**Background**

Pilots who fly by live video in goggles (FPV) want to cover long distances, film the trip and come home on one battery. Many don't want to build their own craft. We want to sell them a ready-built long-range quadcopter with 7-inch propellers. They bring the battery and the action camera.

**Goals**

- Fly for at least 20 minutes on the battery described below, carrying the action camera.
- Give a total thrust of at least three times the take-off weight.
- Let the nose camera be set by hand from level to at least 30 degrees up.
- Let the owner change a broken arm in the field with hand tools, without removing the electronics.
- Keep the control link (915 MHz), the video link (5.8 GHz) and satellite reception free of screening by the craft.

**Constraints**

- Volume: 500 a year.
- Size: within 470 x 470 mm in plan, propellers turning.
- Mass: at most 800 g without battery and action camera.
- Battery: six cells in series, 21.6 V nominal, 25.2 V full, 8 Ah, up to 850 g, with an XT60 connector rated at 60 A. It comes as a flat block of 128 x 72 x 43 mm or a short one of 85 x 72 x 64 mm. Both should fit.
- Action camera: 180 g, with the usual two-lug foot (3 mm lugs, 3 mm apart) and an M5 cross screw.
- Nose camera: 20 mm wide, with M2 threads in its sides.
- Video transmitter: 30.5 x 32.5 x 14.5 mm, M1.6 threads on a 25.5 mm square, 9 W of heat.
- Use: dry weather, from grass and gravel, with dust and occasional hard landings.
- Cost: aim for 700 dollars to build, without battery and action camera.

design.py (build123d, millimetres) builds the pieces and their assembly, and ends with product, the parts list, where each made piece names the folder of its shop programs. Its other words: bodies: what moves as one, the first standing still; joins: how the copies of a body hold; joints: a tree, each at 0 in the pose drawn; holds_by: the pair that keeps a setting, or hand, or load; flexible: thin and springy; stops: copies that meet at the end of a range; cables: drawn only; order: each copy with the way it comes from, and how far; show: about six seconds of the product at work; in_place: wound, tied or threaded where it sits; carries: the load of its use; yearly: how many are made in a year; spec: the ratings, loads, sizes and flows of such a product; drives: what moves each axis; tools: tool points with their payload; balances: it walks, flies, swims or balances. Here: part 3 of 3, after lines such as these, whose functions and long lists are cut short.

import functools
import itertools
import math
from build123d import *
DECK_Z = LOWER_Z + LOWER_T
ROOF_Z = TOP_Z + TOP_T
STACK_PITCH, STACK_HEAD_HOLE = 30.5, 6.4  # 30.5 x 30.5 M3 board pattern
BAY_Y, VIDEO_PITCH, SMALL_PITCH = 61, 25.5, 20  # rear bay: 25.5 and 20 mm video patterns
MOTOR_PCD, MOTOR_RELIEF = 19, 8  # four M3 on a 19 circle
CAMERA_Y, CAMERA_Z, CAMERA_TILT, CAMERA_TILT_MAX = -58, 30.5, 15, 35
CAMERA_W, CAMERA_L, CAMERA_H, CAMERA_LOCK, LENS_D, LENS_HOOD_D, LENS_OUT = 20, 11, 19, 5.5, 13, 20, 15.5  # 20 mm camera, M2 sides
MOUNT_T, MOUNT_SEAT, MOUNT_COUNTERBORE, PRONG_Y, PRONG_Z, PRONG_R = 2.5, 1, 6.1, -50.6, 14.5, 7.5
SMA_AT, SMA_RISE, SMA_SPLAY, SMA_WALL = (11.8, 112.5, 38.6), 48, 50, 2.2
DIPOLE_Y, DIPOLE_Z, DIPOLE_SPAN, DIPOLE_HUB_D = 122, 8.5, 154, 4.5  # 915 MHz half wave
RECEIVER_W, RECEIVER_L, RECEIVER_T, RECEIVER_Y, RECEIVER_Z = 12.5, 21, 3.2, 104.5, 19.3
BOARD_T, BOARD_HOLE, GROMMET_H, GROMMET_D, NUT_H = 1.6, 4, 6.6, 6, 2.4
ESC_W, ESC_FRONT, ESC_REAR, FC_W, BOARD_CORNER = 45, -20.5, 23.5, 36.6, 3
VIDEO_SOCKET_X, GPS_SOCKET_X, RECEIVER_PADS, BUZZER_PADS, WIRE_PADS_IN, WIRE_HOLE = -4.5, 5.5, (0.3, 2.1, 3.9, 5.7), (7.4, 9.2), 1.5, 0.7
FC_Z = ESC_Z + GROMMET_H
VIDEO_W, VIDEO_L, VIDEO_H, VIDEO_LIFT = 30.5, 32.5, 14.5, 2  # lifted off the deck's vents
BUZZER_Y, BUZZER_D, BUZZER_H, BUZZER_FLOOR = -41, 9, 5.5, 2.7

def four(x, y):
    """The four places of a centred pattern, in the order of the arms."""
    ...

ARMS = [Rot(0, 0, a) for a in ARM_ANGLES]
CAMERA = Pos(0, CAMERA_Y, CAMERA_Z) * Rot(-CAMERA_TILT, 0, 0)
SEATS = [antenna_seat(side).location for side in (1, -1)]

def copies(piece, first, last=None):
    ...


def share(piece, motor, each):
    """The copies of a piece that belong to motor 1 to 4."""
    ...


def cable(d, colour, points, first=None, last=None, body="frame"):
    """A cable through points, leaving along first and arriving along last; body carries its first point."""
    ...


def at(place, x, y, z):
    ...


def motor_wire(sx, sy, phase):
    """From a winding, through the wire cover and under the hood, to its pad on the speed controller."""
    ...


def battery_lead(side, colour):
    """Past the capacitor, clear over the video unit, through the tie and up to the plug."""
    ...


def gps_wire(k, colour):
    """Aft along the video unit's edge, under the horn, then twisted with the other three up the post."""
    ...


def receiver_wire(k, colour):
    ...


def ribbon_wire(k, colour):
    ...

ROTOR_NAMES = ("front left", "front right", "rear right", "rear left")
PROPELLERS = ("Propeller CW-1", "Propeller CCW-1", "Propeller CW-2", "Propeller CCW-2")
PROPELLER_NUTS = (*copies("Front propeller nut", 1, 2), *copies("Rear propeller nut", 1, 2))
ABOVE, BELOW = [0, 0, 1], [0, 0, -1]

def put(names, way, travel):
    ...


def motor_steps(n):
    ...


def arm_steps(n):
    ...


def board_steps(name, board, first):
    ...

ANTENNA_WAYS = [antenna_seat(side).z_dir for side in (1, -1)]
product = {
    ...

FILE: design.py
    "stops": [{"joint": "camera tilt", "at": end, "between": ["Camera screw-2", "Camera plate-1"]} for end in (-CAMERA_TILT, CAMERA_TILT_MAX - CAMERA_TILT)],
    # 1300 rpm a volt is 0.0073 N m an ampere: 20 A rated, 41 A peak in the winding, 20,000 rpm under load
    "drives": [{"joint": name, "by": [f"Stator winding-{n}", f"Flux ring-{n}"], "rated": 0.15, "peak": 0.3, "speed": 120000, "brake": False}
               for n, name in enumerate(ROTOR_NAMES, 1)],
    "tools": [{"on": "Camera mount-1", "at": [0, PRONG_Y, ROOF_Z + PRONG_Z], "payload_kg": 0.18}],
    "balances": True,
    "carries": [{"on": copies("Battery pad", 1, 2), "newtons": 8.5}],  # a six-cell pack of up to 850 g: 128 x 72 x 43 lying, or 72 x 85 x 64 with upright cells
    # Pack rail: 6S, 21.6 to 25.2 V, from the XT60 by two 12 AWG leads to the speed controller and its capacitor.
    #   Rated torque comes at 62 % duty, so a winding's 20 A take 12.5 A from the pack: 50 A for four, on a 60 A plug; uncapped, a punch would take 140 A.
    #   A 26 V suppressor on each board clamps braking and plugging spikes; the transistors bear 40 V, the converters 36 V, and the shunt lies in the return.
    #   There is no fuse, which would drop the craft: the flight controller reads the shunt and the pack's voltage, and limits the throttle to 60 A.
    #   Each motor: its own bridge on the speed controller, three 18 AWG wires, back EMF in place of an encoder, braked electrically.
    #   Eight-wire ribbon: pack voltage, two grounds, four motor commands and the current signal, to the flight controller.
    # 9 V rail, 1 A, from the flight controller: video unit (six-wire lead), which feeds the camera (coaxial lead) and both antennas (pigtails).
    # 5 V rail, 0.2 A, from the flight controller: receiver and GPS (four wires each), buzzer (two). 3.3 V rail: processor, gyro, barometer, log memory.
    # Stop: the radio's arm switch or a lost link shuts all four bridges; pulling the XT60 cuts everything.
    # Signal leads end in keyed plugs or on solder pads; the plugs are left out, and the video lead's six wires are drawn as one
    "cables": [
        *(motor_wire(sx, sy, phase) for sx, sy in four(1, 1) for phase in range(3)),
        battery_lead(1, "red"),
        battery_lead(-1, "black"),
        *(ribbon_wire(k, colour) for k, colour in enumerate(("black", "red", "white", "white", "white", "white", "yellow", "black"))),
        cable(2.2, "black", [(VIDEO_SOCKET_X, FC_W / 2, FC_Z + BOARD_T + 1.5), (-2, 27, 34), (0, 36, 34.2), (0, BAY_Y - VIDEO_L / 2, 33.5)], first=(0, 1, 0), last=(0, 1, 0)),
        cable(1.8, "black", [at(CAMERA, -4, CAMERA_L / 2, 0), (-6, -40, 31), (-9, -22, 37.5), (-9.5, 0, 38), (-10.5, 20, 37), (-11, 33, 33), (-12, BAY_Y - VIDEO_L / 2, 30)], body="camera"),
        *(cable(1.4, "black", [(side * 5, BAY_Y + VIDEO_L / 2, 27), (side * 4, 90, 27), (side * 4.5, 102, 28.3), at(seat, 0, 0, -SMA_WALL - 4.5)], last=way)
          for side, seat, way in zip((1, -1), SEATS, ANTENNA_WAYS)),
        *(gps_wire(k, colour) for k, colour in enumerate(("red", "green", "yellow", "blue"))),
        *(receiver_wire(k, colour) for k, colour in enumerate(("red", "black", "yellow", "white"))),
        cable(1.1, "black", [(0, RECEIVER_Y + 4, RECEIVER_Z), (0, 111.5, 16.3), (0, DIPOLE_Y - 6.5, DIPOLE_Z + 4.6)]),
        *(cable(0.9, colour, [(x, WIRE_PADS_IN - FC_W / 2, FC_Z + BOARD_T), (x, -22, 35), (x - 2, -32, 32), (x - 6, BUZZER_Y + 2, DECK_Z + BUZZER_FLOOR + BUZZER_H)]) for x, colour in zip(BUZZER_PADS, ("red", "black"))),
    ],
    "order": [
        {"put": ["Lower plate-1"]},
        put(copies("Press nut", 1, 12), ABOVE, 5),
        put(copies("Stack screw", 1, 4), BELOW, 25),
        *(step for n in range(1, 5) for step in (arm_steps(n), put(f"@arm {n}", BELOW, 10))),
        put("Clamp plate-1", BELOW, 10),
        put(copies("Arm screw", 1, 8), BELOW, 18),
        put([*copies("Post screw", 1, 4), *copies("Deck screw", 1, 4)], BELOW, 22),
        put(copies("Standoff", 1, 8), ABOVE, 10),
        *(step for n in range(1, 5) for step in (motor_steps(n), put(f"@motor {n}", ABOVE, 10))),
        put(copies("Motor screw", 1, 16), BELOW, 14),
        *(put(f"Foot-{n}", at(place, 1, 0, 0), 25) for n, place in enumerate(ARMS, 1)),
        put(copies("Foot screw", 1, 4), BELOW, 18),
        {"put": copies("Lead sleeve", 1, 4), "in_place": "threaded"},
        put(copies("Wire cover", 1, 4), ABOVE, 10),
        board_steps("speed controller", "Speed controller-1", 1),
        put("@speed controller", ABOVE, 22),
        put("Capacitor tape-1", ABOVE, 25),
        put("Capacitor-1", ABOVE, 15),
        board_steps("flight controller", "Flight controller-1", 5),
        put("@flight controller", ABOVE, 16),
        put(copies("Nylon nut", 1, 4), ABOVE, 8),
        put(copies("Video spacer", 1, 4), ABOVE, 28),
        put("Video unit-1", ABOVE, 28),
        put(copies("Video screw", 1, 4), BELOW, 10),
        put("Buzzer holder-1", ABOVE, 25),
        put("Buzzer-1", ABOVE, 25),
        {"group": "nose", "steps": [
            {"put": ["Camera-1", "Camera lens-1"]},
            *(step for n, side in ((1, 1), (2, -1)) for step in (
                put(f"Camera spacer-{n}", (side, 0, 0), 5), put(f"Camera plate-{n}", (side, 0, 0), 5),
                put(share("Wave washer", n, 2), (side, 0, 0), 5), put(share("Camera screw", n, 2), (side, 0, 0), 10)))]},
        put("@nose", ABOVE, 30),
        put(["Left cheek-1", "Right cheek-1"], ABOVE, 28),
        put(["Left side panel-1", "Right side panel-1"], ABOVE, 28),
        {"group": "tail", "steps": [
            {"put": ["Tail block-1"]},
            *(step for n, side, way in zip((1, 2), (1, -1), ANTENNA_WAYS) for step in (
                {"put": [f"Antenna socket-{n}"], "path": [list(-11.3 * way), [0, -5, 0], [-5 * side, 0, 0], [0, -30, 0]]}, put(f"Socket nut-{n}", way, 12))),
            put("Receiver-1", (0, 1, 0), 28),
            put("Dipole-1", (0, 1, 0), 18),
            {"group": "gps", "steps": [{"put": ["GPS holder-1"]}, put(["GPS module-1", "GPS patch-1"], (-1, 0, 0), 32)]},
            put("@gps", ABOVE, 14),
            put("GPS screw-1", (1, 0, 0), 20),
            put("GPS nut-1", (-1, 0, 0), 6)]},
        put("@tail", ABOVE, 30),
        {"put": copies("Cable tie", 1, 2), "in_place": "tied"},
        {"put": ["Top plate-1"], "path": [[0, 0, 6], [0, -15, 0], [0, 0, 20]]},
        put(copies("Deck screw", 5, 8), ABOVE, 10),
        {"group": "mount", "steps": [{"put": ["Camera mount-1"]}, put("Prong nut-1", (1, 0, 0), 8), put("Prong screw-1", (-1, 0, 0), 28)]},
        put("@mount", ABOVE, 10),
        put(copies("Mount screw", 1, 4), ABOVE, 12),
        put(copies("Battery pad", 1, 2), ABOVE, 10),
        *({"put": [f"Battery strap-{n}", f"Strap tape-{n}", f"Strap buckle-{n}"], "in_place": "threaded"} for n in (1, 2)),
        put(["Battery plug-1", "Plug cap-1"], (-1, 0, 1), 20),  # comes soldered to its leads with the speed controller, and is only raised here
        *(put([f"Antenna coupling-{n}", f"Video antenna-{n}"], way, 10) for n, way in enumerate(ANTENNA_WAYS, 1)),
        put(PROPELLERS, ABOVE, 20),
        put(PROPELLER_NUTS, ABOVE, 12),
    ],
    "show": [
        {"move": {"camera tilt": -CAMERA_TILT}, "seconds": 0.6},
        {"move": {"camera tilt": CAMERA_TILT_MAX - CAMERA_TILT}, "seconds": 0.9},
        *({"move": {name: way * turn for name, way in zip(ROTOR_NAMES, (-1, 1, -1, 1))}, "seconds": seconds, "steady": True} for turn, seconds in ((540, 1.5), (3240, 3))),
    ],
    "spec": {"grams": 615, "volts": 25.2,
             "mates": [["Lower plate-1", f"holes {STACK_PITCH}"], ["Arm-1", f"PCD {MOTOR_PCD}"], ["Motor shaft-1", "M5"]]},
}
